**Product**
A palm-sized quadcopter with guarded propellers and a nose camera that the pilot tilts in flight. Sold as a toy, 100,000 a year.

**Who needs it and why**
- Beginners who film and fly indoors, among people and furniture.
- They crash often, so bumps must not end the flight or the product.

**Size and mass**
- At most 155 mm wide, 135 mm long and 40 mm high, guards fitted.
- At most 90 g ready to fly.

**Flight**
- 9 minutes of hover on one charge.
- Full-throttle lift of at least 1.5 times its own weight.
- Holds its place indoors without satellite signals.
- Senses obstacles ahead and on both sides.

**Camera**
- 480p live video.
- Tilts from at least 15° up to 60° down, end to end within 2 s.

**Safety and abuse**
- Spinning blades kept off walls, curtains and a flat hand, from the side and from above.
- Guards come off without tools, for cleaning out hair.
- Survives a 1.5 m drop on a hard floor.
- One button on the aircraft cuts power to every rotor.
- EN 71-1 and EN 62115 apply.

**Power**
- Battery changed without tools.
- Charges out of the aircraft from a 5 V micro USB cable, in under 2 hours.
- Charging must stop by itself when the battery is too cold or too hot.

**Works with**
- A 2.4 GHz handset: control to 50 m, video to 20 m in the open.

**Left open**
- Layout, materials, processes and suppliers.

---

**1. What the brief loads**

My mass goal is 68 g, but the pieces add up to about 78 g, so I size for 78 g.
- Hover: 0.078 × 9.81 / 4 = 0.19 N per rotor.
- Drop: 0.078 × 9.81 × 1.5 = 1.15 J, on any corner.
- Energy: 17 W of estimated hover draw for 0.15 h is 2.55 Wh.

**2. Ducts on both sides of a narrow fuselage**

Open propellers behind thin bumpers would be lighter, but a hand could reach the blades from the side. Four fixed ducts close that side.

- Propellers are 48 mm across and throats 51 mm. The blades turn just above the throat, in the bell mouth, at least 1.6 mm from the wall.
- Front and rear rotors stand 59 mm apart, because two bell mouths of 29.4 mm radius need 58.8 mm.
- Left and right rotors stand 78 mm apart. That leaves 27 mm between throats for a 24 mm belly.

The battery lies lengthwise in the belly, with the flight board above it and the camera in the nose. Laid crosswise, the 71.5 mm pack would reach under the ducts and block their air.

**3. Blades a guard can clear**

Each side has one clip-on cage over both ducts. Its 1.1 × 1.45 mm bars form a dome 6.3 mm above the duct lips, and clear the blades by about 3 mm at the ring and 2.2 mm at the tips. It is PA6-GF30, so that a push bends it less than plain nylon. Four clips hold it, and a firm upward pull frees them for cleaning.

A clip 1 mm thick and at most 4 mm long, with a 0.9 mm barb, would strain by 1.5 × 1 × 0.9 / 4² = 8%, more than PA6-GF30 bears. So each clip is 0.8 mm thick, bends over 7.9 mm and has a 0.6 mm barb: 1.5 × 0.8 × 0.6 / 7.9² = 1.2%, against about 1.5% allowed. Bent that far, it presses with 3 × 6,000 × 0.3 × 0.6 / 7.9³ = 6.6 N. With a friction of 0.3, its 45° barb lets go at 6.6 × 1.3 / 0.7 = 12 N. The barb hooks under a catch that hangs from the duct's lip, and a rib ties the catch to the duct's wall.

**4. Direct-drive rotors**

An 0803 brushless motor drives each propeller on a 1 mm shaft, without gears.

| | Needed (estimate) | Available |
|---|---|---|
| Hover, 17,000 rpm | 1.35 mN·m | 1.8 mN·m rated |
| Full throttle, 22,000–24,000 rpm | 2.4–2.8 mN·m | 3 mN·m peak |

Full throttle is therefore for short bursts. Two bronze bushes guide the shaft.

Three struts carry each motor pod. At 0.38 N of thrust, a third on one 1.3 × 1.7 mm strut over 19.5 mm gives 2.5 N·mm / 0.63 mm³ = 4 MPa, a tenth of ABS's yield of about 40 MPa. What a crash puts on the struts is still to be worked out. One strut is a twin rail that holds the three motor leads.

**5. Tilting the camera inside a 28 mm nose**

A servo on the tilt axis would sit beside the camera: 16 + 16.4 = 32.4 mm before any wall. I put it behind the camera and drive through a 24-tooth pinion and a sector of a 33-tooth wheel, module 0.5.

- 90° of tilt takes 90 × 33/24 = 124° of the servo's 180°. The 70° down alone takes 96°, so the camera's level position must lie off the servo's centre.
- The camera's weight asks little: 3 g held 5 mm off the axis is 0.15 mN·m, against 7 mN·m rated.
- At stall the teeth push with 16 mN·m / 6 mm = 2.7 N. Gussets brace the servo's cradle to the board's front bosses, so the gears stay in mesh.
- Two 4 mm trunnions turn in half seats that close when upper shell and lower frame meet. A lug on the camera meets frame stops at 20° up and 70° down.

**6. A battery that a beginner can handle**

The cell is an 850 mAh pouch: 0.85 × 3.7 = 3.15 Wh against the 2.55 Wh needed. At 25 C it gives 21 A, against an estimated 13 A at full throttle.

It sits in a closed ABS case with 1.1 mm of room to swell. Screws for the lid would need 3 mm bosses, and the 19 mm cell leaves about 0.2 mm a side, so the lid is welded. The pack slides in from the tail under four lips. Two latch arms hold it, and an estimated 3 to 5 N on each ear frees it.

The pack's own board holds protection, a 0.8 A charger and a thermistor input. The plug floats in the frame, so the pack's weight does not bridge the flight board's soft mounts.

**7. Sensing, stopping and wiring**

- The flight board stands on four silicone grommets, because its inertial chip must not feel the rotors directly. A foam cap keeps draughts off the barometer.
- A downward camera gives optical flow. One obstacle sensor sits in the chin, dipped 8° to look under the camera, and one under each side saddle.
- The top button toggles the main switch at the board's inlet, so it cuts the rotors whatever the flight controller does.
- The camera lead leaves through a slit trunnion, along the tilt axis, so tilting twists it and hardly pulls it.
- The flight board's four signal plugs have three, four, five and six poles, so none of these can be swapped.
- Both aerials run aft and end free near the tail.

**Making it, at 100,000 a year**

- Lower frame, upper shell, top panel, button, camera housing, bezel and battery case: injection-moulded ABS with walls near 1 mm. Slides form the shell's side vents and the tray's side openings.
- Cages: moulded PA6-GF30. A notch in the rim lets the mould form each barb without a slide.
- Propellers: moulded PA6, 200,000 of each hand. Notches mark the clockwise ones and their pods.
- Sector: moulded acetal. Pinion: moulded PA6.
- Status window: moulded polycarbonate. Lens window: moulded acrylic from a polished cavity.
- Foam pads: die-cut. Three circuit boards: etched and reflowed.
- Bought: motors, servo, cameras, video module, sensors, cell, connectors, grommets and screws.

**Assembly and service**

1. Screw the motors to the pods and lay their leads in the twin struts.
2. Fit the downward camera, obstacle sensors and floating plug.
3. Mount the flight board on its grommets and plug in the motors from below.
4. Drop in the servo, then the closed camera with its sector. Press on the pinion.
5. Build panel, button, window, key board and video module into the upper shell. Loops in the camera leads let it lie 60 mm off while they are plugged in; the key and video leads only let it be lifted.
6. Close with six screws from below, press on the propellers and clip on the cages.
7. Build and weld the battery, then slide it in.

For service, the cages unclip, and a lever fits the 0.8 mm gap under each propeller hub.

**Check against the brief**

- **Size:** met. 140 × 123 × 35.4 mm of 155 × 135 × 40, over the cage clips and with the camera at its most forward tilt.
- **Mass 90 g:** not shown yet. The pieces take about 78 g; wires, board components and the finger bars to come must fit in the other 12 g. My own 68 g goal is missed.
- **Lift 1.5 times weight:** to be tested first. My estimate runs from 1.8 to 2.1 times, but a cautious one gives only 54 g, which would not lift it. If that proves right, both propellers and motors must grow.
- **9 minutes:** to be tested. At 17 W, hover takes 81% of the cell's 3.15 Wh; if it can't give that at 4.7 A, the cell must grow.
- **Position hold and obstacle sensing:** fitted, to be tested. Nothing looks aft.
- **Tilt:** range met, 20° up to 70° down against 15° and 60°. At 60°/s, end to end takes 1.5 s of the 2 s allowed, met.
- **480p video:** met by the camera modules.
- **Blades guarded from side and above:** met for walls and a hand laid on lightly, as the bars' tops stand at least 3.7 mm above the blades. Curtains, and how far a firm push bends the cage toward the blades, are to be tested.
- **EN 71-1, EN 62115:** not met. A finger can pass the cage: the widest opening inside its ring takes a circle of about 17 mm, and the gap between ring and rim is 10.6 mm. The ducts are open below apart from the struts. Before release, closer bars in the cage and under the ducts must keep a child's finger off the blades; their gaps are still to be worked out, and they will cost some lift and flight time, both to be measured with them fitted. The model lacks these bars. The rest of both standards is to be tested.
- **Guards off without tools:** met by estimate, with an upward pull of about 12 N at each clip in turn. The clips' hold in a crash is to be tested.
- **1.5 m drop, bumps in flight:** to be tested. At some tilts the lens bezel stands about 0.4 mm ahead of the nose and takes the hit, so the cheeks must come further forward.
- **Button cuts all rotors:** met. All four draw through its 20 A switch, against 17 A at most.
- **Battery change without tools:** to be tested. The latch arms can bend hardly further than the 0.8 mm that frees their barbs; if one stays caught, the gap behind the arms must grow.
- **Charging from micro USB in under 2 hours:** to be tested. The pack's side has the opening for the plug. 0.85 Ah / 0.8 A is 1.1 h, plus the slow end of the charge.
- **Charge stop when cold or hot:** fitted, to be tested.
- **Radio range:** to be tested.

design.py (build123d, millimetres) builds the pieces and their assembly, and ends with product, the parts list, where each made piece names the folder of its shop programs. Its other words: bodies: what moves as one, the first standing still; joins: how the copies of a body hold; joints: a tree, each at 0 in the pose drawn; after: joints that move first; holds_by: the pair that keeps a setting, or hand, or load; stops: copies that meet at the end of a range; couples: gears, screws, belts and cables; cables: drawn only; order: each copy with the way it comes from, and how far; show: about six seconds of the product at work; set: formed after fitting; comes_out: pulls right out; limbs: a latch, tab or flap that bends as part of its piece; yearly: how many are made in a year; spec: the ratings, loads, sizes and flows of such a product; drives: what moves each axis; tools: tool points with their payload; balances: it walks, flies, swims or balances. Part 1 of 3:

FILE: design.py
"""Palm-sized brushless camera quadcopter with four caged ducts and a tilting nose camera.

The nose points to -y, +x is the aircraft's left, and the belly lies on z = 0.
"""
import functools
import math

from build123d import *


# Rotors and ducts
ROTOR_X, ROTOR_Y = 39, 29.5
THROAT_R, THROAT_Z = 25.5, 13.4
FLARE = [(25.6, 16.4), (26.9, 18.5), (29.4, 20)]  # the bell mouth, (r, z)
RING_R, RING_TOP, RING_LIP = 30.2, 20, 19.2
RING_SKIN = [(26.5, 16), (27.6, 17.9), (RING_R, RING_LIP)]  # outside of the bell mouth, an even wall, (r, z)
RING_FOOT_R, RING_FOOT = 26.4, (11, 13)  # underside, amidships and at the ends
SADDLE_Z, SADDLE_END = 18.8, 50  # the land between a front and a rear duct
STRUT_ANGLES, WIRE_STRUT = (0, -120), 120  # round the front left motor
STRUT_W, STRUT_H, STRUT_Z = 1.3, 1.7, (7.2, 13.6)
RAIL_W, RAIL_GAP = 1.15, 2  # the three leads are pressed in between the rails
POD_D, POD_FOOT, POD_TOP, POD_FLOOR = 12, 4.7, 8.1, 1
DIMPLE_ANGLES, DIMPLE_R, DIMPLE_Z = (-119, -48, 48), 27.1, 15.4
MARK_W, MARK_H = 1.4, 0.6  # notches under a clockwise propeller and under its pod

# Fuselage
WALL, SKIN = 1, 0.95  # of the lower frame and the upper shell
SPLIT_Z = 16  # where the upper shell meets the lower frame
SEAM = 0.1
DRAFT = 1
# y, half width at the split, half width and height of the flank's top, half width and height of the spine's edge, crown, step
CHEEK_ROWS = [(-63, 14, 13.7, 33.3, 12.7, 34.2, 35.4, 0), (-53, 14.2, 13.9, 33.3, 12.9, 34.2, 35.4, 0), (-33, 13.6, 13.3, 33.3, 12.3, 34.3, 35.4, 0)]
SPINE_ROWS = [(-27, 12.9, 11.1, 32.9, 10.2, 34.1, 35.1, 0), (-14, 12.8, 10.5, 31.9, 9.2, 33.6, 34.3, 0.1), (4, 12.7, 10.2, 29.6, 8.4, 31.8, 32.5, 0.3),
              (22, 12.5, 9.8, 27, 7.7, 29.2, 29.9, 0.4), (40, 12.3, 9.2, 24.1, 6.9, 25.7, 26.3, 0.4), (57, 12.2, 8.6, 20.3, 6.2, 21.4, 22, 0.3)]
# side profiles of the nose, (y, z, corner radius), at the cheek's crease and outside its flank
NOSE_X = (11.1, 15)
NOSE_CREASE = [(-58.4, 14.2, 4), (-62, 22.5, 13), (-61.2, 35.7, 5)]
NOSE_FLANK = [(-56, 14.9, 3), (-58.6, 22.5, 11), (-58, 29.7, 1.5)]
NOSE_ROOM_X = (10.6, 14)
NOSE_ROOM_CREASE = [(-57.9, 12, 1), (-57.7, 25, 20), (-57.4, 34.7, 2.5)]
NOSE_ROOM_FLANK = [(-55.3, 12, 1), (-55.1, 25, 20), (-54.9, 29.5, 1.2)]
TAIL_Y, TAIL_BULGE, TAIL_RAKE = 54.5, 5, 0.75
POCKET_X, POCKET_Y, POCKET_R = 8.5, -41.6, 3  # the camera pocket, at the split
# the shoulder's height at each x, over these y
SHOULDER_Y = (-39, -27, -17, -10, -5, 0, 5, 10, 17, 27, 36, 44, 52)
SHOULDER_ROWS = {9.5: (18.6, 18.8, 20, 24, 27.8, 29.6, 29, 26, 21.6, 19.2, 19, 20.4, 18.4),
                 12: (18.1, 18.1, 18.5, 20.8, 24, 25.8, 25.3, 22.7, 19.6, 18.2, 18.2, 19.1, 17.6),
                 14.5: (17.8, 17.8, 17.9, 19.4, 21.9, 23.3, 22.9, 20.9, 18.6, 17.8, 17.9, 18.5, 17.3),
                 19: (17.5, 17.5, 17.5, 18.3, 20.1, 21.1, 20.8, 19.4, 17.9, 17.5, 17.5, 17.8, 17.2),
                 26: (17.3, 17.3, 17.3, 17.7, 18.9, 19.6, 19.4, 18.4, 17.5, 17.3, 17.3, 17.4, 17.1),
                 34: (17.2, 17.2, 17.2, 17.4, 18.3, 18.8, 18.6, 17.9, 17.3, 17.2, 17.2, 17.2, 17.1)}
SHOULDER_TIP, SHOULDER_FLOOR, WEB_X, WEB_Y = 33, 12.3, 19, -51.6
WEB_BLEND = 2.5  # where the front web runs into the cheek
CHEEK_DIMPLE = (11.9, -57)
TAIL_WEB = [(11, 49.6), (15.5, 47.2), (WEB_X + 5, 52.3)]  # plan of the fairing behind the rear duct
TAIL_WEB_Z, WEB_FOOT = 17.6, 13.4
GATE_TAB, GATE_TAB_Z = (30.2, 31.5, 1.1, 3.1), (13.5, 17.6)  # hangs in the left shoulder's hollow and takes the gate
VENT = [(27.2, 19), (37.3, 19), (33, 24.4), (22.4, 25.6)]  # (y, z)
VENT_SLOTS, VENT_DEPTH = 4, 0.35
BELLY_X, BELLY_R, BELLY_END = 12, 2.6, 52
CHIN_Y, CHIN_Z = -25, 8.3
PLUG_WINDOW = (12.5, 19.4, 2, 18)  # under each motor's socket: room for its plug, a way for fingers, and for cooling air on its way to the vents
TIP_WINDOW_X, TIP_WINDOW_Z = 23.5, 15  # the side sensor's lead comes in here

# Battery bay: the floor is a keel and three bars; over its front and rear windows, lips hold the pack down
KEEL_W, BAY_WINDOWS = 5, [(-19, -5), (5, 23), (28.2, 48.5)]
LIP_X, LIP_RAMP, BAY_PLAY = 9.4, (3, 0.6), 0.25
BAY_WALL_FOOT, BAY_ARCH = 11.3, 9  # the walls' lower edge over the latch arms, and beside the middle window
STRAP = [(11.6, WALL), (15.1, 5.8)]  # inside of the strap round the bay's mouth, (x, z)
STRAP_TOP, TOOTH_X, TOOTH_Y = 13.7, 14, 49

# Top panel
PANEL_W, PANEL_L, PANEL_Y, PANEL_R, PANEL_SEAT = 16.2, 25.2, -26.8, 1.6, 32.6
PANEL_GAP = 0.2
BUTTON_W, BUTTON_Y, BUTTON_TRAVEL = 5.8, -19.8, 0.25
WINDOW_W, WINDOW_L, WINDOW_Y = 8.2, 3.4, -36.1
COLLAR_Z = 33  # underside of the panel round button and window
FLANGE_PLAY = 0.2  # under the collars, so that the switch is never held down
FLANGE_Z = COLLAR_Z - FLANGE_PLAY
KEY_Z, KEY_T, KEY_W, KEY_Y = 29.1, 0.8, 16.6, (-38.4, -15.2)
KEY_SCREWS = [(-4.6, -27), (4.6, -27)]
KEY_PIN, KEY_PIN_D, KEY_PIN_HOLE, KEY_PIN_Z = (0, -28.5), 1.4, 1.8, 28.4  # locates the key board; the panel's gate is on its free tip
SWITCH_H = 1.5

# Cage
CAGE_TOP, CAGE_RIM_Z = 26.3, 21
CAGE_T, CAGE_BAR, CAGE_BAR_H, CAGE_RING_R = 1.1, 1.1, 1.45, 18.4
CAGE_RIM_IN, CAGE_RIM_OUT, CAGE_SKIRT_Z = 29.6, 31, 19.1
SPOKE_ANGLES, SADDLE_ANGLE = (-120, -36, 53, 91), 80
CLIP_ANGLES, CLIP_W, CLIP_T, CLIP_Z, CLIP_BARB = (-106, -10), 7, 0.8, 9.5, 0.6  # long and thin, so that a pull by hand frees them
BARB_W, CATCH_Z = 3, 11.8
CAGE_PINS, CAGE_PIN_D, CAGE_PIN_Z = (44.5, 48), 1.6, 17
CAGE_SLOT = (40, 43.2, 1)  # between the two rims: from x, to x, width

# Motor 0803 and propeller
BELL_D, BELL_Z, MOTOR_H, SHAFT_D = 10.5, 1.6, 6.3, 1
STACK_D, STACK_H, STACK_Z = 8, 3, 3.6
MOTOR_BASE_T, MOTOR_BOLT_R, MOTOR_TUBE_D, MOTOR_TUBE_H = 1.5, 3.3, 3, 5  # three M1.4 on a 6.6 circle
PROP_D, HUB_D, HUB_H, HUB_HOLE_R = 48, 8, 5, 2.6
PRY_GAP, HUB_GRIP = 0.8, (0.35, 4.35)  # room for a lever under the hub's rim; where the bore is tight
HUB_BORE = SHAFT_D - 0.03  # held to 0.01 by the core pin; pressed on once the nylon has taken up its moisture
# r, leading edge, trailing edge, their heights over the hub's foot, thickness
BLADE_ROWS = [(2.6, 2.1, -2.1, 4.1, 1.4, 1), (6.5, 3.6, -3.6, 4.6, 1.1, 0.85), (11, 4.9, -5.2, 5.1, 1, 0.75), (15.5, 5.3, -5.9, 5.2, 1.2, 0.7),
              (20, 4.8, -5.4, 4.9, 1.7, 0.66), (24.5, 3.5, -3.9, 4.4, 2.4, 0.64)]
BLADE_CAMBER = 0.045
BLADE_SHARES = (0.85, 1.15, 0.95)  # of the thickness at trailing edge, middle and leading edge; the edges keep the least wall that fills

# Camera and its tilt drive
TILT_Y, TILT_Z, TILT_RANGE = -50.5, 24.3, (-20, 70)
CAMERA_W, CAMERA_H, CAMERA_D, CAMERA_R, CAMERA_EDGE = 16, 14, 13, 4.2, 1.2
CAMERA_BACK = 3.6  # the back's joint, behind the axis
CAMERA_SCREWS = [(5.5, 3), (-5.5, -3)]  # (x, z)
BARREL_D, BARREL_END, BEZEL_D, BEZEL_END, GLASS_D = 11.8, -8.9, 12.8, -10.3, 5.6
GLASS_FRONT, GLASS_SEAT, LENS_FRONT = -10, -8.9, -7.6
GLASS_FLANGE_D, GLASS_FLANGE_T, GLASS_FLAT = 7.2, 1, 3.1  # behind the bezel; the flat leaves room for the gate's vestige
TRUNNION_D, TRUNNION_FLAT, TONGUE_W, LEAD_SLIT = 4, 1.4, 6.4, 1.3
MODULE, SECTOR_TEETH, PINION_TEETH, TEETH_CUT = 0.5, 33, 24, 11  # each wheel has only the teeth that mesh
GEAR_X, GEAR_W, SECTOR_HUB, PINION_HUB = 10.1, 1.4, 2.4, 2  # flats carry the torque, and the cheek keeps the gears on
TIP_BEVEL = 0.4
LUG_X, LUG_T, LUG_W, LUG_L = 10.15, 1.2, 3.8, 5  # the camera's stop
SERVO_Y = TILT_Y + MODULE * (SECTOR_TEETH + PINION_TEETH) / 2
SERVO_W, SERVO_L, SERVO_X, SERVO_SHAFT = 8.2, 16, 8.2, 3  # 2 g servo
SERVO_TOP = TILT_Z + SERVO_W / 2
SERVO_FOOT = SERVO_TOP - SERVO_L
CRADLE_TOP, GUSSET_T = 22, 0.8  # the servo's cradle takes the push of the teeth, and keeps them in mesh

# Boards and sensors
FLIGHT_Z, FLIGHT_T, FLIGHT_X, FLIGHT_Y = 17.3, 0.8, 10.4, (-27.4, 25)
FLIGHT_WING = [(FLIGHT_X, 11.5), (16.1, 7.9), (16.7, 6.5)]
FLIGHT_SCREWS = [(7.4, -24.7), (-7.4, -24.7), (14, 0), (-14, 0)]
MOTOR_SOCKET, MOTOR_PITCH, MOTOR_PLUG_H = (14, 5), 1.25, 5.7  # keyed three-pole PicoBlade, under each wing's ends
LEAD_D, LEAD_BEND, CORE_D, POWER_D, POWER_PAD_Y = 0.7, 2.3, 0.5, 1.5, -25.3
GROMMET_D, GROMMET_WAIST, GROMMET_LIP = 3.6, 2.5, 0.5
BAROMETER, RADIO_AERIAL = (-3.8, -5.6), (-8.4, 23.2)
SOCKETS = {"sensors": (-4.2, -19.4), "servo": (5.4, -19.4), "key": (-5.2, -13), "video": (5.7, -13)}  # 1.0 pitch, on the flight board; no two have the same number of pins
SOCKET_TOP = FLIGHT_Z + FLIGHT_T + 4.2
KEY_LEAD, KEY_PITCH = (0, -16.5), 1.7
VIDEO_Z, VIDEO_T, VIDEO_W, VIDEO_L, VIDEO_Y = 23.2, 0.8, 15, 28, 14
VIDEO_SCREWS = [(4.5, 2.5), (-3, 19)]
CAMERA_SOCKET_XS, CAMERA_SOCKET_Y, CAMERA_SOCKET_H = (-4.8, 0), (0.4, 3.4), 1.8
DOWN_CAMERA_Y, DOWN_CAMERA_Z = -29, 5.4
SENSOR_W, SENSOR_D, SENSOR_H, SENSOR_EYE = 5, 3, 2.4, 1.2
FRONT_SENSOR, FRONT_SENSOR_DIP = (0, -38.5, 7.6), 8  # in the chin; it looks under the camera at any tilt
SIDE_SENSOR = (SADDLE_END - 1, 0, 14.3)  # under the saddle's end, where the ducts have parted

# Battery
PACK_X, PACK_Y, PACK_Z, PACK_WALL, PACK_R = 10.8, (-20, 51.5), (WALL, 14.6), 1, 2.3
PACK_FILLET = PACK_WALL / 2  # where floor, walls and bulkhead meet
PACK_FLOOR, PACK_RIM = PACK_Z[0] + PACK_WALL, PACK_Z[1] - PACK_WALL
RIDGE_W, RIDGE_H, BEAD_W, BEAD_H = 0.5, 0.35, 0.5, 0.25  # the lid's energy director, and what it melts into
CELL_W, CELL_L, CELL_T, TAPE_T = 19, 48, 10, 0.5  # the pouch can swell by 1.1 before it meets the lid
CUSHION_W, CUSHION_H, CUSHION_T, CUSHION_Z = 15, 7, 2, 2.8
CELL_Y = PACK_Y[1] - PACK_WALL - CUSHION_T - CELL_L / 2
CELL_FRONT = CELL_Y - CELL_L / 2
BULKHEAD_Y, BULKHEAD_Z = CELL_FRONT - CUSHION_T, 10  # its rear face and its top
PACK_BOARD_Z, PACK_BOARD_T, PACK_BOARD_W, PACK_BOARD_L = 5.6, 0.8, 18.6, 16
PACK_BOARD_Y, PACK_BOARD_TOP = PACK_Y[0] + PACK_WALL + 0.4 + PACK_BOARD_L / 2, PACK_BOARD_Z + PACK_BOARD_T
BLADE_X, BLADE_Z, BLADE_T, BLADE_W = 2.2, 9.4, 0.6, 2.6
PLUG_X, PLUG_Y, PLUG_H, PLUG_RAIL, PLUG_FLOAT = 4.3, (PACK_Y[0] - 3.6, PACK_Y[0] - 0.3), 4.4, 1.2, 0.3
SOCKET_W, SOCKET_H, SOCKET_L, SOCKET_Y = 8.6, 5.4, 5.6, PACK_Y[0] + PACK_WALL + 0.3
TAB_X, TAB_Y, THERMISTOR_PAD_X, THERMISTOR_Z = 5.6, -4.4, 0.9, 10.3
USB_Y, USB_W, USB_H = -13.2, 8.2, 3.2  # opening for a micro USB B plug
LAMP_Y, LAMP_W = -7, 1.6  # the charge lamp shines out beside it
# a latch arm on each side of the tail; pinching the two ears frees the pack and draws it
ARM_X, ARM_T, ARM_Y, ARM_Z, ARM_ROOT = 12, 1.8, (34.4, 58), (4.6, 11), 5.8
BARB_Y, BARB_CATCH, LATCH_SWING = (45.6, TOOTH_Y - 0.4), 0.8, 4.7
EAR_X, EAR_Y, EAR_RIDGES = 16.2, 53, 3
ARM_STOP_X = 10.25

# Screws
SCREW_D, SCREW_L, PILOT_D, CLEAR_D, BOSS_D, HEAD_ROOM = 1.4, 4.5, 1.1, 1.7, 3, 3.1
SHOULDER_D, SHOULDER_THREAD = 1.8, 3.5  # the flight board's screws seat on their shoulders
SHELL_SCREWS = [(16, -48.2, 14.3), (20, 0, 13.5), (14.9, 44.2, 12.5)]  # x, y, the head's seat

UP = (Align.CENTER, Align.CENTER, Align.MIN)
DOWN = (Align.CENTER, Align.CENTER, Align.MAX)
LEFT_ROTORS = [(ROTOR_X, -ROTOR_Y), (ROTOR_X, ROTOR_Y)]


def lean(height, angle=DRAFT):
    return height * math.tan(math.radians(angle))


def polar(r, angle, centre=(0, 0)):
    return centre[0] + r * math.cos(math.radians(angle)), centre[1] + r * math.sin(math.radians(angle))


def both(shape):
    """A feature of the left side and its twin on the right."""
    return [shape, shape.mirror(Plane.YZ)]


def fore_and_aft(shape):
    return [shape, shape.mirror(Plane.XZ)]


def block(x0, x1, y0, y1, start, end, taper=0.0, radius=0.0):
    """A box drawn at height start, with that corner radius; it narrows toward end by the taper, or widens if that is negative."""
    grow = lean(abs(end - start), max(-taper, 0))
    wide, narrow = (end, start) if taper < 0 else (start, end)
    size = (abs(x1 - x0) + 2 * grow, abs(y1 - y0) + 2 * grow)
    with BuildPart() as box:
        with BuildSketch(Plane(((x0 + x1) / 2, (y0 + y1) / 2, wide), x_dir=(1, 0, 0), z_dir=(0, 0, narrow - wide))):
            if radius:
                RectangleRounded(*size, radius + grow)
            else:
                Rectangle(*size)
        extrude(amount=abs(end - start), taper=abs(taper))
    return box.part


def post(x, y, d, start, end, taper=0.0):
    """A round pin of diameter d at height start; it narrows toward end by the taper."""
    radii = [d / 2, d / 2 - lean(abs(end - start), taper)][::1 if end > start else -1]
    with BuildPart() as pin, Locations((x, y, min(start, end))):
        if taper:
            Cone(*radii, abs(end - start), align=UP)
        else:
            Cylinder(d / 2, abs(end - start), align=UP)
    return pin.part


def across(points, x0, x1):
    """A side profile of (y, z) points, drawn out from x0 to x1."""
    with BuildPart() as prism:
        with BuildSketch(Plane.YZ.offset(x0)):
            with BuildLine():
                Polyline(*points, close=True)
            make_face()
        extrude(amount=x1 - x0, dir=(1, 0, 0))
    return prism.part


def lengthwise(points, y0, y1):
    """A cross section of (x, z) points, drawn out from y0 to y1."""
    with BuildPart() as prism:
        with BuildSketch(Plane.XZ.offset(-y0)):
            with BuildLine():
                Polyline(*points, close=True)
            make_face()
        extrude(amount=y1 - y0, dir=(0, 1, 0))
    return prism.part


def plan(points, start, end):
    """An outline of (x, y) points, drawn up from start to end."""
    with BuildPart() as prism:
        with BuildSketch(Plane.XY.offset(start)):
            with BuildLine():
                Polyline(*points, close=True)
            make_face()
        extrude(amount=end - start, dir=(0, 0, 1))
    return prism.part


def turned(*runs):
    """A body about z. Each run is an (r, z) corner, or a list of three points on an arc."""
    runs = [run if isinstance(run, list) else [run] for run in runs]
    with BuildPart() as body:
        with BuildSketch(Plane.XZ):
            with BuildLine():
                for run, following in zip(runs, runs[1:] + runs[:1]):
                    if len(run) == 3:
                        ThreePointArc(*run)
                    if run[-1] != following[0]:
                        Line(run[-1], following[0])
            make_face()
        revolve(axis=Axis.Z)
    return body.part


def at_left_rotors(shape):
    return [shape.moved(Location((x, y, 0), (0, 0, 20 if y < 0 else -20))) for x, y in LEFT_ROTORS]


# ---------------------------------------------------------------- skin

@functools.cache
def duct(wall=0.0):
    """The air's way through one duct; with a wall, the same grown by that much."""
    flare = [(r + wall * k, z - wall * (1 - k)) for (r, z), k in zip(FLARE, (1, 0.8, 0.25))]
    lip_r, lip_z = flare[-1]
    return turned((0, 9), (THROAT_R + wall + 0.1, 9), (THROAT_R + wall, THROAT_Z), flare, (lip_r + 0.4, lip_z + 0.2), (lip_r + 9, lip_z + 12), (0, lip_z + 12))


def hull_section(row, wall):
    y, base, flank, flank_z, edge, edge_z, crown, step = row
    foot = SPLIT_Z - 3 * wall if y > SPINE_ROWS[0][0] - 1 or wall else SPLIT_Z
    base += (base - flank) * (SPLIT_Z - foot) / (flank_z - SPLIT_Z)
    side = [(base - wall, foot), (flank - wall, flank_z - (0.45 + step) * wall), (edge - (0.45 + step) * wall, edge_z - wall)]
    if not wall:
        side.insert(2, (edge + 0.25 * (flank - edge), edge_z - 0.25 * (edge_z - flank_z) - step - 0.05))
    left, right = [(x, y, z) for x, z in side], [(-x, y, z) for x, z in side]
    with BuildLine() as outline:
        Polyline(*right[::-1], *left)
        ThreePointArc(left[-1], (0, y, crown - wall), right[-1])
    return outline.wire()


def nose_profile(x, corners):
    """The nose seen from the side, run on past the tail."""
    points = [(70, corners[0][1]), *[c[:2] for c in corners], (70, corners[-1][1])]
    with BuildSketch(Plane.YZ.offset(x)) as profile:
        with BuildLine():
            Polyline(*points, close=True)
        make_face()
        for y, z, radius in corners:
            fillet(profile.vertices().sort_by_distance((y, z, 0))[0], radius)
    return profile.sketch.face().outer_wire()


@functools.cache
def nose_envelope(wall=0.0):
    """Gives the cheeks their rounded front and the chamfer that runs round it."""
    share = wall / SKIN
    mix = lambda outer, inner: [tuple(a + (b - a) * share for a, b in zip(p, q)) for p, q in zip(outer, inner)]
    crease, flank = mix([NOSE_X], [NOSE_ROOM_X])[0]
    inner, outer = mix(NOSE_CREASE, NOSE_ROOM_CREASE), mix(NOSE_FLANK, NOSE_ROOM_FLANK)
    return Solid.make_loft([nose_profile(-flank, outer), nose_profile(-crease, inner), nose_profile(crease, inner), nose_profile(flank, outer)], ruled=True)


def tail_envelope(wall):
    with BuildPart() as tail:
        for z in (SPLIT_Z - 5, 38):
            end = TAIL_Y - 1.3 * wall - TAIL_RAKE * (z - SPLIT_Z)
            with BuildSketch(Plane.XY.offset(z)):
                with BuildLine():
                    ThreePointArc((-15, end - TAIL_BULGE), (0, end), (15, end - TAIL_BULGE))
                    Polyline((15, end - TAIL_BULGE), (15, -70), (-15, -70), (-15, end - TAIL_BULGE))
                make_face()
        loft(ruled=True)
    return tail.part


@functools.cache
def hull(wall=0.0):
    """The fuselage above the split; with a wall, the room inside it."""
    with BuildPart() as body:
        add(Solid.make_loft([hull_section(row, wall) for row in CHEEK_ROWS + SPINE_ROWS[:1]], ruled=True))
        add(Solid.make_loft([hull_section(row, wall) for row in SPINE_ROWS]))
        add(nose_envelope(wall), mode=Mode.INTERSECT)
        add(tail_envelope(wall), mode=Mode.INTERSECT)
    return body.part


@functools.cache
def camera_pocket(wall=0.0):
    """Open above, below and in front; it widens upward and toward the nose."""
    with BuildPart() as pocket:
        for z in (SPLIT_Z - 10, 38):
            grow = wall + lean(z - SPLIT_Z, 0.8)
            half, rear = POCKET_X + grow, POCKET_Y + grow
            with BuildSketch(Plane.XY.offset(z)) as outline:
                Polygon((half + 0.25, -66), (half, rear), (-half, rear), (-half - 0.25, -66), align=None)
                fillet(outline.vertices().group_by(Axis.Y)[-1], POCKET_R + grow)
        loft(ruled=True)
    return pocket.part


def shoulder_loft():
    sections = []
    for x, heights in SHOULDER_ROWS.items():
        points = [Vector(x, y, z) for y, z in zip(SHOULDER_Y, heights)]
        feet = [Vector(x, p.Y, SPLIT_Z - 3) for p in (points[-1], points[0])]
        top = Edge.make_spline(points, parameters=[float(y) for y in SHOULDER_Y])
        sections.append(Wire([top, Edge.make_line(points[-1], feet[0]), Edge.make_line(*feet), Edge.make_line(feet[1], points[0])]))
    return Solid.make_loft(sections)


def front_web():
    """Ties the left cheek to the front duct. Its top and its front blend into the cheek's flank."""
    flank, top, foot = CHEEK_ROWS[1][1] - 0.25, RING_TOP - 0.1, SPLIT_Z - 3
    with BuildPart() as web:
        with BuildSketch(Plane.XZ.offset(35)) as section:
            Polygon((flank - 1.5, foot), (WEB_X + 1, foot), (WEB_X + 1, top), (flank, top), (flank - 0.4, top + 2 * WEB_BLEND), (flank - 1.5, top + 2 * WEB_BLEND), align=None)
            fillet(section.vertices().sort_by_distance((flank, top, 0))[0], WEB_BLEND)
        extrude(amount=20)
        with BuildSketch(Plane.YZ.offset(11)) as side:
            rear = [(-36, foot), (-36, top - 1), (-41, top + 0.2), (-46, top + WEB_BLEND)]
            Polygon((WEB_Y - 0.1, foot), *rear, (WEB_Y + 2.6, top + WEB_BLEND), (WEB_Y + 0.1, top - 0.9), align=None)
            fillet(side.vertices().sort_by_distance((WEB_Y, top - 0.9, 0))[0], 3)
        extrude(amount=WEB_X, mode=Mode.INTERSECT)
    return web.part


@functools.cache
def shoulder():
    """The left shoulder, with the webs that tie the fuselage to the front and rear duct."""
    with BuildPart() as body:
        add(front_web())
        add(shoulder_loft())
        add(plan([(9, -60), (WEB_X, -60), (WEB_X, -25), (SHOULDER_TIP, -25), (SHOULDER_TIP, 25), (WEB_X, 25),
                  (WEB_X, TAIL_WEB[1][1] + 3.6), *TAIL_WEB[1::-1], (9, TAIL_WEB[0][1])], SPLIT_Z, 40), mode=Mode.INTERSECT)
        add(at_left_rotors(duct()), mode=Mode.SUBTRACT)
        add(block(0, 10, -70, 70, 0, 40), mode=Mode.SUBTRACT)
    return body.part


@functools.cache
def shoulder_room(wall=SKIN):
    with BuildPart() as room:
        add(shoulder_loft().moved(Location((-0.6 * wall, 0, -1.15 * wall))))
        add(block(8, SHOULDER_TIP - 1.5 - wall, -14.5 + wall, 14.5 - wall, SPLIT_Z - 2, 40, DRAFT), mode=Mode.INTERSECT)
        add(at_left_rotors(duct(1.25 * wall)), mode=Mode.SUBTRACT)
    return room.part


def rounded_well(width, length, y, radius, start, end, taper=0.0):
    """A round-cornered block on the centre line."""
    return block(-width / 2, width / 2, y - length / 2, y + length / 2, start, end, taper, radius)


def vent_slots():
    """The slots of the left vent, between slanting slats."""
    along = lambda a, b, t: tuple(p + (q - p) * t for p, q in zip(a, b))
    spot = lambda u, v: along(along(VENT[0], VENT[1], u), along(VENT[3], VENT[2], u), v)
    spans = [((k + 0.28) / VENT_SLOTS, (k + 0.72) / VENT_SLOTS) for k in range(VENT_SLOTS)]
    return [across([spot(a, 0.08), spot(b, 0.08), spot(b, 0.92), spot(a, 0.92)], 8, 12.6) for a, b in spans]


def vent_recess(outline=VENT, depth=VENT_DEPTH):
    """A shallow flat sunk into the sloping flank."""
    with BuildPart() as recess:
        add(across(outline, 7, 13))
        split(bisect_by=Plane((10.8 - depth, 30, 21.5), z_dir=(1, 0.05, 0.29)), keep=Keep.TOP)
    return recess.part


def trunnion_slot(x0, x1):
    """Takes the frame's tongue, and closes over the trunnion."""
    with BuildPart() as slot:
        with BuildSketch(Plane.YZ.offset(x0)):
            Polygon((TILT_Y - TONGUE_W / 2 - 0.5, SPLIT_Z - 1), (TILT_Y + TONGUE_W / 2 + 0.5, SPLIT_Z - 1), (TILT_Y + TONGUE_W / 2, TILT_Z), (TILT_Y - TONGUE_W / 2, TILT_Z), align=None)
            with Locations((TILT_Y, TILT_Z)):
                Circle(TRUNNION_D / 2 + 0.1)
        extrude(amount=x1 - x0)
    return slot.part


# ---------------------------------------------------------------- airframe

def make_upper_shell():
    well = (PANEL_W + 2 * PANEL_GAP, PANEL_L + 2 * PANEL_GAP, PANEL_Y, PANEL_R + PANEL_GAP)
    with BuildPart() as room:
        add(hull(SKIN))
        add(camera_pocket(WALL), mode=Mode.SUBTRACT)
        add(both(shoulder_room()))
    with BuildPart() as fittings:
        add(rounded_well(well[0] + 2 * SKIN, well[1] + 2 * SKIN, PANEL_Y, well[3] + SKIN, PANEL_SEAT - SKIN, 37, -DRAFT))
        for y in (KEY_Y[0] + 3, KEY_SCREWS[0][1], KEY_Y[1] - 3):  # pads that the key board bears on
            add(both(block(7.3, 8.5, y - 1, y + 1, KEY_Z + KEY_T, PANEL_SEAT - 0.5, -DRAFT)))
        add(both(block(3.5, 4.4, POCKET_Y + 0.8, KEY_Y[0] - 0.3, SERVO_TOP + SEAM, PANEL_SEAT - 0.5, -DRAFT)))  # trap the servo
        for x, y in VIDEO_SCREWS:
            add(post(x, y, BOSS_D, VIDEO_Z + VIDEO_T, 36, -0.6))
        (front, foot), (rear, _) = VENT[:2]
        add(both(vent_recess([(front - 0.5, foot - 0.8), (rear + 0.9, foot - 0.8), (rear + 1.2, 28), (VENT[3][0] - 2.6, 28)], VENT_DEPTH + 1.2)))  # keeps the wall behind the vent
        add(hull(SKIN / 2), mode=Mode.INTERSECT)
    with BuildPart() as shell:
        add(hull())
        add(both(shoulder()))
        add(camera_pocket(), mode=Mode.SUBTRACT)
        add(room.part, mode=Mode.SUBTRACT)
        add(fittings.part)
        add(block(*GATE_TAB, *GATE_TAB_Z, -0.6))
        for x, y, seat in SHELL_SCREWS:  # spigots that locate in the frame
            add(both(post(x, y, BOSS_D - 0.5, seat + WALL, seat + WALL + 0.25, -45)))
            add(both(post(x, y, BOSS_D, seat + WALL + 0.25, SPLIT_Z + (4.2 if y == 0 else 0.5), -0.6)))
            add(both(post(x, y, PILOT_D, seat + WALL, seat + SCREW_L + 0.5)), mode=Mode.SUBTRACT)
        for x, y in VIDEO_SCREWS:
            add(post(x, y, PILOT_D, VIDEO_Z + VIDEO_T, VIDEO_Z + SCREW_L + 0.7), mode=Mode.SUBTRACT)
        add(rounded_well(*well, PANEL_SEAT, 37, -DRAFT), mode=Mode.SUBTRACT)
        add(rounded_well(well[0] - 2.2, well[1] - 2.2, PANEL_Y, 1, PANEL_SEAT - 1.2, 34), mode=Mode.SUBTRACT)
        add(both(trunnion_slot(POCKET_X - 0.5, POCKET_X + 2)), mode=Mode.SUBTRACT)
        for cutter in (vent_recess(), *vent_slots()):
            add(both(cutter), mode=Mode.SUBTRACT)
    return shell.part


def belly_section(y, floor, wall, top):
    half = BELLY_X - wall
    with BuildSketch(Plane.XZ.offset(-y)) as section:
        Polygon((-half - lean(floor), floor), (half + lean(floor), floor), (half + lean(top), top), (-half - lean(top), top), align=None)
        fillet(section.vertices().group_by(Axis.Y)[0], BELLY_R - wall)
    return section.sketch.face().outer_wire()


@functools.cache
def belly(wall=0.0):
    """The tub under the fuselage; with a wall, the room inside it, open above and at the tail."""
    top = SPLIT_Z + 12 * bool(wall)
    slope = CHIN_Z / (CHIN_Y - POCKET_Y)
    rows = [(POCKET_Y - 2, CHIN_Z + 2 * slope + 1.12 * wall), (CHIN_Y + 0.24 * wall, wall), (BELLY_END + 20 * wall, wall)]
    with BuildPart() as tub:
        add(Solid.make_loft([belly_section(y, floor, wall, top) for y, floor in rows], ruled=True))
        add(across([(POCKET_Y + wall + 0.25, 0), (POCKET_Y + wall - 0.25, 30), (-50, 30), (-50, 0)], -20, 20), mode=Mode.SUBTRACT)
    return tub.part


@functools.cache
def shell_keep_out():
    """What the left ducts leave free above the split, for the upper shell."""
    with BuildPart() as room:
        add(block(-1, WEB_X + SEAM, -90, 90, SPLIT_Z, 30, -3))
        add(block(0, SHOULDER_TIP + SEAM, -25, 25, SPLIT_Z, 30, -3))
        with BuildSketch(Plane.XZ.offset(-35)):  # the rear duct's lip falls toward the fuselage
            Polygon((WEB_X - 1, TAIL_WEB_Z - 0.4), (WEB_X + 6, RING_TOP + 0.4), (WEB_X + 6, 30), (WEB_X - 1, 30), align=None)
        extrude(amount=-55)
        add(across([(-2.6, SADDLE_Z), (2.6, SADDLE_Z), (7, RING_TOP + 0.4), (-7, RING_TOP + 0.4)], SHOULDER_TIP - 1, SADDLE_END + 3))
    return room.part


def shoulder_pocket(grow=0.0):
    """The hollow under the left shoulder, which takes the motor leads."""
    with BuildPart() as pocket:
        add(block(BELLY_X + 0.25 - grow, SHOULDER_TIP - 1.2 + grow, -21.5 - grow, 21.5 + grow, SPLIT_Z + 0.5, SHOULDER_FLOOR - grow, DRAFT))
        for x, y in LEFT_ROTORS:
            add(post(x, y, 2 * (THROAT_R + 1.25 - grow), 10, 18, DRAFT), mode=Mode.SUBTRACT)
    return pocket.part


def strut_height(r):
    return STRUT_Z[0] + (STRUT_Z[1] - STRUT_Z[0]) * (r - POD_D / 2) / (THROAT_R - POD_D / 2)


def strut(y0, y1, r0=POD_D / 2 - 0.7, r1=THROAT_R + 0.6, below=STRUT_H / 2, above=STRUT_H / 2):
    """A bar that climbs along +x from the pod to the duct."""
    with BuildPart() as bar:
        with BuildSketch(Plane.XZ.offset(-y1)):
            Polygon((r0, strut_height(r0) - below), (r1, strut_height(r1) - below), (r1, strut_height(r1) + above), (r0, strut_height(r0) + above), align=None)
        extrude(amount=y1 - y0)
    return bar.part


@functools.cache
def motor_pod():
    """The front left pod with its struts, about the motor's axis. Its rim is a foot, and shields the screw heads."""
    with BuildPart() as pod:
        add(turned((0, POD_FOOT), (POD_D / 2 - 0.25, POD_FOOT), (POD_D / 2, STRUT_Z[0]), (POD_D / 2 - 0.05, POD_TOP), (0, POD_TOP)))
        fillet(pod.edges().group_by(Axis.Z)[0], 0.8)
        for angle in STRUT_ANGLES:
            add(strut(-STRUT_W / 2, STRUT_W / 2).rotate(Axis.Z, angle))
        rails = [strut(side * RAIL_GAP / 2 + min(0, side * RAIL_W), side * RAIL_GAP / 2 + max(0, side * RAIL_W), r0=POD_D / 2 - 1.1) for side in (1, -1)]
        rungs = [strut(-RAIL_GAP / 2, RAIL_GAP / 2, r, r + 1.8, above=0.1) for r in (10, 20.5)]
        add([bar.rotate(Axis.Z, WIRE_STRUT) for bar in rails + rungs])
        add(post(0, 0, POD_D - 2.3, POD_FOOT, POD_TOP - POD_FLOOR, 2), mode=Mode.SUBTRACT)
        with Locations((0, 0, POD_TOP)):
            Cylinder(1.4, 2 * POD_FLOOR, align=DOWN, mode=Mode.SUBTRACT)  # clears the shaft's clip
            with PolarLocations(MOTOR_BOLT_R, 3, WIRE_STRUT + 60):
                Cylinder(0.8, 2 * POD_FLOOR, align=DOWN, mode=Mode.SUBTRACT)
    return pod.part


def lead_notch():
    """Lets the front left motor's leads through the duct wall."""
    notch = block(THROAT_R - 0.6, THROAT_R + 2.2, -RAIL_GAP / 2 - 0.2, RAIL_GAP / 2 + 0.2, STRUT_Z[1] - 0.1, SPLIT_Z + 1)
    return notch.moved(Location((*LEFT_ROTORS[0], 0), (0, 0, WIRE_STRUT)))


def cage_catch(angle):
    """Hangs from the front left duct's lip, a little wider than the cage's barb; a rib ties it to the duct's wall."""
    half, top = BARB_W / 2 + 0.4, RING_LIP + 0.3
    with BuildPart() as ledge:
        add(block(RING_R - 1.3, RING_R - 0.07, -half, half, top, CATCH_Z, 0.6))
        add(block(THROAT_R + 0.3, RING_R - 1, -0.4, 0.4, top, CATCH_Z, 0.6))
        add(lengthwise([(26, 13.8), (26, 16), (27.3, 18), (29, 19), (31, 19.7), (31, CATCH_Z - 1), (28, CATCH_Z - 1)], -5, 5), mode=Mode.INTERSECT)  # ends inside the bell mouth's wall
    return ledge.part.moved(Location((*LEFT_ROTORS[0], 0), (0, 0, angle)))


def side_sensor_seat():
    """Hangs under the left saddle: a back wall with a notch for the lead, two cheeks and two pads."""
    x, _, z = SIDE_SENSOR
    back, half = x - SENSOR_D / 2, SENSOR_W / 2 + 0.15
    with BuildPart() as seat:
        add(block(back - 0.9, back + 1.2, -6, 6, SADDLE_Z - 0.5, z + 0.6, 0.6))
        add(block(back, back + 3, -half, half, z + SENSOR_H, z, -DRAFT), mode=Mode.SUBTRACT)
        add(block(back - 2, back + 3, -1.2, 1.2, SADDLE_Z - 1.1, z, -DRAFT), mode=Mode.SUBTRACT)
    return seat.part


def shoulder_windows():
    """Openings in the floor of the left shoulder's hollow."""
    x0, x1, y0, y1 = PLUG_WINDOW
    with BuildPart() as windows:
        add(fore_and_aft(block(x0, x1, y0, y1, RING_FOOT[0] - 1, SHOULDER_FLOOR + 0.2, DRAFT, 0.4)))
        add(block(TIP_WINDOW_X, SHOULDER_TIP + 3, -12, 12, RING_FOOT[0] - 1, SHOULDER_FLOOR + 0.2, DRAFT))
        add(block(SHOULDER_TIP - 2, SHOULDER_TIP + 3, -12, 12, RING_FOOT[0] - 1, TIP_WINDOW_Z, 3))
        for x, y in LEFT_ROTORS:
            add(post(x, y, 2 * (THROAT_R + 1.8), 18, 9, 3.5), mode=Mode.SUBTRACT)  # leans, as the mould's halves shut on it
    return windows.part


@functools.cache
def left_ducts():
    with BuildPart() as side:
        add(at_left_rotors(turned((0, RING_FOOT[0]), (RING_FOOT_R, RING_FOOT[0]), RING_SKIN, (RING_R, RING_TOP), (0, RING_TOP))))
        add(plan([(11, -45), (WEB_X + 5, -45), *TAIL_WEB[::-1]], RING_FOOT[0], RING_LIP))
        add(across([(WEB_Y + 0.6, RING_FOOT[0]), (WEB_Y, SPLIT_Z), (WEB_Y - 0.1, RING_LIP), (-44, RING_LIP), (-44, RING_FOOT[0])], 11, WEB_X + 9))
        add(block(15, SHOULDER_TIP + 1, -20, 20, SADDLE_Z, RING_FOOT[0], DRAFT))
        add(block(SHOULDER_TIP, SADDLE_END, -4, 4, SADDLE_Z - 1.1, SADDLE_Z))
        add(side_sensor_seat())
        add(at_left_rotors(duct()), mode=Mode.SUBTRACT)
        add(across([(-70, 5), (70, 5), (70, RING_FOOT[1] + 0.4), (0, RING_FOOT[0] + 0.05), (-70, RING_FOOT[1] + 0.4)], 0, 80), mode=Mode.SUBTRACT)
        add(plan([(10, -60), (WEB_X + 0.8, -60), (WEB_X + 0.8, -49.2), (12.5, -41), (10, -41)], 5, WEB_FOOT), mode=Mode.SUBTRACT)
        add(shell_keep_out(), mode=Mode.SUBTRACT)
        add(fore_and_aft(motor_pod().moved(Location((*LEFT_ROTORS[0], 0)))))
        add(shoulder_pocket(), mode=Mode.SUBTRACT)
        add(fore_and_aft(lead_notch()), mode=Mode.SUBTRACT)
        add(shoulder_windows(), mode=Mode.SUBTRACT)
        for angle in CLIP_ANGLES:
            add(fore_and_aft(cage_catch(angle)))
        for angle in DIMPLE_ANGLES:
            add(fore_and_aft(post(*polar(DIMPLE_R, angle, LEFT_ROTORS[0]), 1.5, 10, DIMPLE_Z)), mode=Mode.SUBTRACT)
        for x in CAGE_PINS:
            add(post(x, 0, CAGE_PIN_D + 0.3, 10, SADDLE_Z + 1), mode=Mode.SUBTRACT)
    return side.part


def chin_window():
    """The front sensor looks out through it."""
    y, top = FRONT_SENSOR[1] - 0.8, FRONT_SENSOR[2] + SENSOR_H + 1
    return block(-SENSOR_W / 2 - 0.5, SENSOR_W / 2 + 0.5, POCKET_Y - 2, y - 0.3, top, 2, -3)


def front_sensor_seat():
    """A back wall and two cheeks round a sloping floor."""
    _, y, z = FRONT_SENSOR
    half, back, front = SENSOR_W / 2 + 0.15, y + SENSOR_D / 2 + 0.05, y - SENSOR_D
    floor = lambda at: (at, z + lean(at - y, FRONT_SENSOR_DIP))
    seat = block(-half - 0.9, half + 0.9, y - 0.6, back + 0.9, z + 0.9, 0, -0.6)
    return seat, across([floor(front), floor(back), (back + 0.05, z + 3), (front, z + 3)], -half, half)


def lip_profile(y0, y1):
    """Side view of the room under a pair of lips, which leads the pack in by a ramp."""
    under, (run, rise) = PACK_Z[1] + 0.2, LIP_RAMP
    draw = lean(under, 3)
    return [(y0, 0), (y0, -1), (y1, -1), (y1, 0), (y1 - draw, under + rise), (y1 - draw - run, under), (y0 + draw, under)]


def bay_window(y0, y1):
    """A window in the left half of the bay's floor, and the room above it as far as the lip."""
    guide, top = PACK_X + BAY_PLAY, PACK_Z[1] + 1
    with BuildPart() as room:
        add(across(lip_profile(y0, y1), 0, BELLY_X))
        add(lengthwise([(KEEL_W / 2 - lean(3, 3), -2), (guide + lean(top + 2, 0.6), -2), (guide, top), (KEEL_W / 2 + lean(top - 1, 3), top)], y0 - 1, y1 + 1), mode=Mode.INTERSECT)
    return room.part


def bay_lip(y0, y1):
    """Holds the pack's left edge down; a pad on the wall below it guides the pack's side."""
    side = lip_profile(y0, y1)
    with BuildPart() as lip:
        add(across(side, PACK_X, BELLY_X - 0.4))
        add(block(0, 20, y0 - 1, y1 + 1, -2, BELLY_R), mode=Mode.SUBTRACT)
        add(block(LIP_X, BELLY_X - 0.4, side[-1][0], side[4][0], PACK_Z[1], PACK_Z[1] + 0.2 + WALL))
    return lip.part


def arm_room():
    """The bay's left wall stops short where the latch arm lies."""
    front = BAY_WINDOWS[-1][0] + 0.3
    return across([(front - 0.05, -1), (BELLY_END + 1, -1), (BELLY_END + 1, BAY_WALL_FOOT), (front + lean(BAY_WALL_FOOT, 3), BAY_WALL_FOOT)], LIP_X - 1, BELLY_X + 0.4)


def bay_arch():
    """The left half of the middle window, which runs on up the wall under the shoulder."""
    front, rear = BAY_WINDOWS[1]
    with BuildPart() as arch:
        add(block(KEEL_W / 2, BELLY_X + 2, front, rear, -1, BAY_ARCH, 3, 1.5))
        fillet(arch.edges().group_by(Axis.Z)[-1], 0.8)
    return arch.part


def bay_mouth(grow=0.0, taper=0.6):
    """The room inside the strap, open above."""
    (x0, z0), (x1, z1), front = *STRAP, BAY_WINDOWS[-1][1]
    side = [(x0 + 0.3 * grow, z0 - grow), (x1 + grow, z1 - 0.5 * grow), (x1 + grow + lean(20, taper), z1 + 20)]
    with BuildPart() as room:
        add(lengthwise(side + [(-x, z) for x, z in side[::-1]], front - 3, BELLY_END + 20))
        add(across([(front + lean(1, 3), -1), (80, -1), (80, 30), (front - lean(30, 3), 30)], -20, 20), mode=Mode.INTERSECT)
    return room.part


def bay_strap():
    """Left half of the strap round the bay's mouth, braced to the tail web."""
    (x0, z0), (x1, z1), front = *STRAP, BAY_WINDOWS[-1][1]
    outer = [(x0 + 0.3 * WALL, z0 - WALL), (x1 + WALL, z1 - 0.5 * WALL), (x1 + WALL + lean(10, DRAFT), STRAP_TOP)]
    with BuildPart() as brace:
        add(lengthwise([(x1 + 0.2, z1), *outer[1:], (x1 + 0.05, STRAP_TOP)], front - 3, front + 0.5))
        add(across([(front + 0.5, z1), (front, z1), (front - 2.6, STRAP_TOP - WALL), (front - 2.6, STRAP_TOP), (front + 0.5, STRAP_TOP)], 0, 20), mode=Mode.INTERSECT)
    with BuildPart() as strap:
        add(lengthwise([(0, 0), *outer, (x1, STRAP_TOP), (x1, z1), (x0, z0), (0, z0)], front, BELLY_END))
        add(brace.part)
        add(plan([(x1 + 0.1, front - 2), (WEB_X + 1, TAIL_WEB[2][1] - 3.2), (WEB_X + 1, TAIL_WEB[2][1] - 2.1), (x1 + 2, BELLY_END), (x1 + 0.1, BELLY_END)], STRAP_TOP - WALL, STRAP_TOP))
    return strap.part


def latch_tooth():
    """On the strap: a square face for the left barb, and a ramp behind it."""
    x = STRAP[1][0]
    with BuildPart() as tooth:
        with BuildSketch(Plane.XY.offset(WALL)):
            Polygon((TOOTH_X - 0.1, TOOTH_Y - 0.1), (x + 0.5, TOOTH_Y - 0.1), (x + 0.5, BELLY_END - 0.05), (x + 0.1, BELLY_END - 0.05), (TOOTH_X - 0.1, TOOTH_Y + 0.9), align=None)
        extrude(amount=BAY_WALL_FOOT - WALL, taper=0.6)
        add(bay_mouth(WALL / 2), mode=Mode.INTERSECT)
    return tooth.part


def hand_marks(start):
    """Three notches in a rim, which pair a clockwise propeller with its pod."""
    return [block(2, POD_D, -MARK_W / 2, MARK_W / 2, start + MARK_H, start - 1, -3).rotate(Axis.Z, angle) for angle in (60, 180, 300)]


def tilt_stops():
    """A plate inside the right cheek. The camera's lug swings between its two faces."""
    def face(angle, side, r):
        return polar(LUG_W / 2, 90 + angle + 90 * side, polar(r, 90 + angle, (TILT_Y, TILT_Z)))
    up, down = TILT_RANGE
    rear, front = face(up, -1, LUG_L - 0.4), face(down, 1, LUG_L - 0.4)
    clear = TRUNNION_D / 2 + 0.3
    return [(front[0] - 0.4, SPLIT_Z - 1.2), (rear[0] + 4.8, SPLIT_Z - 1.2), (rear[0] + 3, rear[1]), rear, face(up, -1, 1.4),
            (TILT_Y + clear - 0.1, TILT_Z - clear), (TILT_Y - clear + 0.4, TILT_Z - clear), face(down, 1, 1.4), front]


def braced_cradle(back, post_top):
    """The left back of the servo's cradle and the flight board's front boss, tied by a gusset that dips under the board's edge."""
    x, y = FLIGHT_SCREWS[0]
    front = back + 0.4
    with BuildPart() as cradle:
        add(block(x - GUSSET_T / 2, x + GUSSET_T / 2, front, y, CRADLE_TOP, 0, -0.5))
        add(across([(front, 0), (y, 0), (y, SPLIT_Z), (FLIGHT_Y[0], SPLIT_Z), (front, CRADLE_TOP)], 0, BELLY_X), mode=Mode.INTERSECT)
        add(block(4.4, SERVO_X + 1.1, back, back + 0.8, CRADLE_TOP, 0, -0.6))
        add(post(x, y, BOSS_D, post_top, 0, -0.6))
        fillet([e for e in cradle.edges() if e.length > SPLIT_Z / 2 and abs(e.center().X - x) < GUSSET_T and front < e.center().Y < y], WALL / 2)
    return cradle.part

def make_lower_frame():
    servo_back = SERVO_Y + SERVO_W / 2 + 0.12
    post_top = FLIGHT_Z - GROMMET_LIP
    sensor_seat, sensor_room = front_sensor_seat()
    lipped = BAY_WINDOWS[::2]
    with BuildPart() as nose:
        with BuildSketch(Plane.XY.offset(SPLIT_Z)):
            Polygon(*[(row[1], row[0]) for row in CHEEK_ROWS], *[(-row[1], row[0]) for row in CHEEK_ROWS[::-1]], align=None)
        extrude(amount=-2)
        add(nose_envelope(), mode=Mode.INTERSECT)
        add(block(-POCKET_X, POCKET_X, -70, POCKET_Y, 10, 20), mode=Mode.SUBTRACT)
        add(at_left_rotors(duct())[0], mode=Mode.SUBTRACT)
        add(at_left_rotors(duct())[0].mirror(Plane.YZ), mode=Mode.SUBTRACT)
    with BuildPart() as fittings:
        add(both(block(4.4, 5.2, POCKET_Y, SERVO_Y, SERVO_FOOT, 0, -0.6)))  # servo cradle: seat, back and end
        add(both(braced_cradle(servo_back, post_top)))
        add(both(block(SERVO_X + 0.2, SERVO_X + 1.1, servo_back - 1.3, servo_back + 0.8, CRADLE_TOP, 0, -0.6)))
        add(sensor_seat)
        add(post(0, DOWN_CAMERA_Y, 6.6, DOWN_CAMERA_Z, 0, -DRAFT))
        x, y = FLIGHT_SCREWS[0]
        side, rim = PLUG_X + PLUG_RAIL + PLUG_FLOAT + 0.1, BLADE_Z + PLUG_H / 2 + 1
        add(both(block(side, side + 0.9, y, PACK_Y[0] - 0.12, rim, 0, -0.5)))  # the battery's stop, and the side of the plug's cradle
        add(both(block(PLUG_X - 0.6, x, PLUG_Y[0] - 1.1, PLUG_Y[0] - 0.2, rim, 0, -0.6)))  # the cradle's back, keeper and seat
        add(both(block(side - PLUG_RAIL, side + 0.5, PLUG_Y[0] + PLUG_RAIL + 0.2, PLUG_Y[0] + PLUG_RAIL + 1.1, rim, 0, -0.6)))
        add(both(block(side - PLUG_RAIL, side + 0.5, PLUG_Y[0] - 0.5, PLUG_Y[0] + PLUG_RAIL + 0.5, BLADE_Z - PLUG_H / 2, 0, -0.6)))
        add(belly(WALL / 2), mode=Mode.INTERSECT)
    with BuildPart() as tongue:  # lower half of a trunnion's seat
        with BuildSketch(Plane.YZ.offset(POCKET_X + 0.15)) as seat:
            half = TONGUE_W / 2 - 0.15
            Polygon((TILT_Y - half - 0.5, SPLIT_Z - 1.2), (TILT_Y + half + 0.5, SPLIT_Z - 1.2), (TILT_Y + half, TILT_Z - 0.05), (TILT_Y - half, TILT_Z - 0.05), align=None)
            with Locations((TILT_Y, TILT_Z)):
                Circle(TRUNNION_D / 2 + 0.1, mode=Mode.SUBTRACT)
        extrude(amount=1.15)
        add(block(POCKET_X + 0.15, POCKET_X + 1.3, -60, -40, SPLIT_Z - 1.2, 26, 0.6), mode=Mode.INTERSECT)
    with BuildPart() as stops:
        add(across(tilt_stops(), -LUG_X - 2, -LUG_X + 0.5))
        add(block(-LUG_X - LUG_T - 0.25, -LUG_X + 0.2, -60, -40, SPLIT_Z - 1.2, 30, 0.6), mode=Mode.INTERSECT)
    with BuildPart() as tie:  # joins the stops to the right tongue
        add(across(tilt_stops(), -LUG_X - 0.5, -POCKET_X - 0.6))
        extrude(seat.sketch, amount=-24, mode=Mode.INTERSECT)
    with BuildPart() as frame:
        add(belly())
        add(nose.part)
        add(both(left_ducts()))
        add(belly(WALL), mode=Mode.SUBTRACT)
        add(both(block(POCKET_X + WALL, 12.7, -56, -36, SPLIT_Z - 1, SPLIT_Z + 1)), mode=Mode.SUBTRACT)
        add(fittings.part)
        add(both(tongue.part))
        add([stops.part, tie.part])
        add(both(post(*FLIGHT_SCREWS[2], BOSS_D + 0.6, post_top, RING_FOOT[0] + 0.8, -0.6)))
        for x, y, seat in SHELL_SCREWS:
            add(both(post(x, y, HEAD_ROOM + 1.8, SPLIT_Z, seat - 1.2, DRAFT)))
            add(both(post(x, y, BOSS_D + 0.4, seat + WALL, SPLIT_Z + 1)), mode=Mode.SUBTRACT)
            add(both(post(x, y, HEAD_ROOM, seat, 10)), mode=Mode.SUBTRACT)
            add(both(post(x, y, CLEAR_D, 10, SPLIT_Z)), mode=Mode.SUBTRACT)
        for x, y in FLIGHT_SCREWS:
            add(post(x, y, PILOT_D, post_top, post_top - SHOULDER_THREAD - 0.6), mode=Mode.SUBTRACT)
        add(post(0, DOWN_CAMERA_Y, 4.8, DOWN_CAMERA_Z, -1, -DRAFT), mode=Mode.SUBTRACT)
        add([sensor_room, chin_window()], mode=Mode.SUBTRACT)
        add(both(post(*CHEEK_DIMPLE, 1.8, 10, DIMPLE_Z)), mode=Mode.SUBTRACT)
        for window in lipped:
            add(both(bay_lip(*window)))
            add(both(bay_window(*window)), mode=Mode.SUBTRACT)
        add([*both(bay_arch()), *both(arm_room())], mode=Mode.SUBTRACT)
        add(both(bay_strap()))
        add(bay_mouth(), mode=Mode.SUBTRACT)
        add(both(latch_tooth()))
        for (x, y), way in zip(list(ROTORS.values())[::2], LEAD_WAYS[::2]):
            add([mark.moved(Location((x, y, 0), (0, 0, way))) for mark in hand_marks(POD_FOOT)], mode=Mode.SUBTRACT)
    return frame.part


def dome(drop=0.0, thick=CAGE_BAR_H, reach=CAGE_RIM_IN + 0.4):
    """The spherical shell that the cage's bars lie in, about one motor's axis."""
    radius = ((CAGE_RIM_IN + 0.4) ** 2 + (CAGE_TOP - CAGE_RIM_Z) ** 2) / (2 * (CAGE_TOP - CAGE_RIM_Z))
    arc = lambda down: [(r, CAGE_TOP - down - radius + math.sqrt(radius ** 2 - r ** 2)) for r in (0, reach / 2, reach)]
    return turned(arc(drop), arc(drop + thick)[::-1]).rotate(Axis.Z, 170)


def sector_of(start, end, z0, z1):
    """A wedge about z between two angles."""
    return plan([(0, 0), *[polar(50, start + (end - start) * k / 4) for k in range(5)]], z0, z1)


def cage_clip():
    """Hangs outside the duct; its barb hooks under the catch, and slopes at 45 degrees so that an upward pull frees it."""
    inner, tip = RING_R + 0.15, RING_R - CLIP_BARB
    hook = CATCH_Z + 0.2 - (inner - tip)  # height of the barb's tip
    with BuildPart() as barb:
        add(turned((inner + 0.2, hook + inner + 0.2 - tip), (tip, hook), (tip, hook - 0.3), (inner + 0.2, CLIP_Z + 0.1)).rotate(Axis.Z, 180))
        add(block(20, 40, -BARB_W / 2, BARB_W / 2, 5, 30), mode=Mode.INTERSECT)
    with BuildPart() as clip:
        add(turned((inner, RING_TOP + 0.95), (inner, CLIP_Z), (inner + CLIP_T - 0.07, CLIP_Z), (inner + CLIP_T, RING_TOP + 0.3), (inner + CLIP_T - 0.02, RING_TOP + 0.95)).rotate(Axis.Z, 180))
        add(across([(-CLIP_W / 2, RING_TOP + 1), (-CLIP_W / 2, CLIP_Z + 1.2), (1.3 - CLIP_W / 2, CLIP_Z - 0.5), (CLIP_W / 2 - 1.3, CLIP_Z - 0.5), (CLIP_W / 2, CLIP_Z + 1.2), (CLIP_W / 2, RING_TOP + 1)], 20, 40), mode=Mode.INTERSECT)
        add(barb.part)
    return clip.part


def barb_window(reach=RING_R + 0.12):
    # a notch in the rim, through which the mould forms the barb
    with BuildPart() as notch:
        add(post(0, 0, 2 * reach, CATCH_Z - 0.35, RING_TOP + 2).rotate(Axis.Z, 180))
        add(block(28, 40, -BARB_W / 2 - 0.15, BARB_W / 2 + 0.15, CATCH_Z - 0.35, 30, -3), mode=Mode.INTERSECT)
    return notch.part


def make_cage():
    """Covers the two ducts of one side; its origin lies midway between their axes."""
    rim_top = RING_TOP + CAGE_T
    with BuildPart() as web:
        with BuildSketch(Plane.XY.offset(RING_TOP + 0.05)) as bars:
            Circle(CAGE_RING_R + CAGE_BAR / 2)
            Circle(CAGE_RING_R - CAGE_BAR / 2, mode=Mode.SUBTRACT)
            for angle in SPOKE_ANGLES:
                with Locations(Rot(0, 0, angle)):
                    Rectangle(CAGE_RIM_OUT, CAGE_BAR, align=(Align.MIN, Align.CENTER))
            out = lambda v: math.hypot(v.X, v.Y)
            fillet([v for v in bars.vertices() if abs(out(v) - CAGE_RING_R) < 1], 0.9)
            fillet([v for v in bars.vertices() if out(v) < 3], 2.2)
        extrude(amount=8)
        add(dome(), mode=Mode.INTERSECT)
    with BuildPart() as rim:
        add(turned((CAGE_RIM_IN, RING_TOP), (CAGE_RIM_IN, rim_top), (CAGE_RIM_OUT - 0.4, rim_top), (CAGE_RIM_OUT, rim_top - 0.4), (CAGE_RIM_OUT, CAGE_SKIRT_Z),
                   (RING_R + 0.1, CAGE_SKIRT_Z), (RING_R + 0.1, RING_TOP)).rotate(Axis.Z, 170))
        add(sector_of(SPOKE_ANGLES[0] - 1.8, SADDLE_ANGLE, 0, 30), mode=Mode.INTERSECT)
        add(block(-40, 40, ROTOR_Y - 5, 40, 0, RING_TOP), mode=Mode.SUBTRACT)
        add([barb_window().rotate(Axis.Z, angle) for angle in CLIP_ANGLES], mode=Mode.SUBTRACT)
    with BuildPart() as front, Locations((0, -ROTOR_Y)):
        add(rim.part)
        add(web.part)
        add([cage_clip().rotate(Axis.Z, angle) for angle in CLIP_ANGLES])
    with BuildPart() as cage:
        add(block(-1.4, SADDLE_END - ROTOR_X + 0.5, -1.5, 1.5, RING_TOP - 0.1, rim_top + 0.2, radius=0.6))  # joins the two rims
        for half in fore_and_aft(front.part.split(Plane.XZ.offset(0.2), Keep.TOP)):
            add(half)
        start, end, width = CAGE_SLOT
        add(block(start - ROTOR_X, end - ROTOR_X, -width / 2, width / 2, RING_TOP - 1, rim_top + 1, radius=0.4), mode=Mode.SUBTRACT)
        for x in CAGE_PINS:
            add(post(x - ROTOR_X, 0, CAGE_PIN_D, RING_TOP, CAGE_PIN_Z))
        chamfer(cage.edges().filter_by(GeomType.CIRCLE).filter_by(lambda e: abs(e.center().Z - CAGE_PIN_Z) < 0.01 and e.radius < 1), 0.3)
    return cage.part
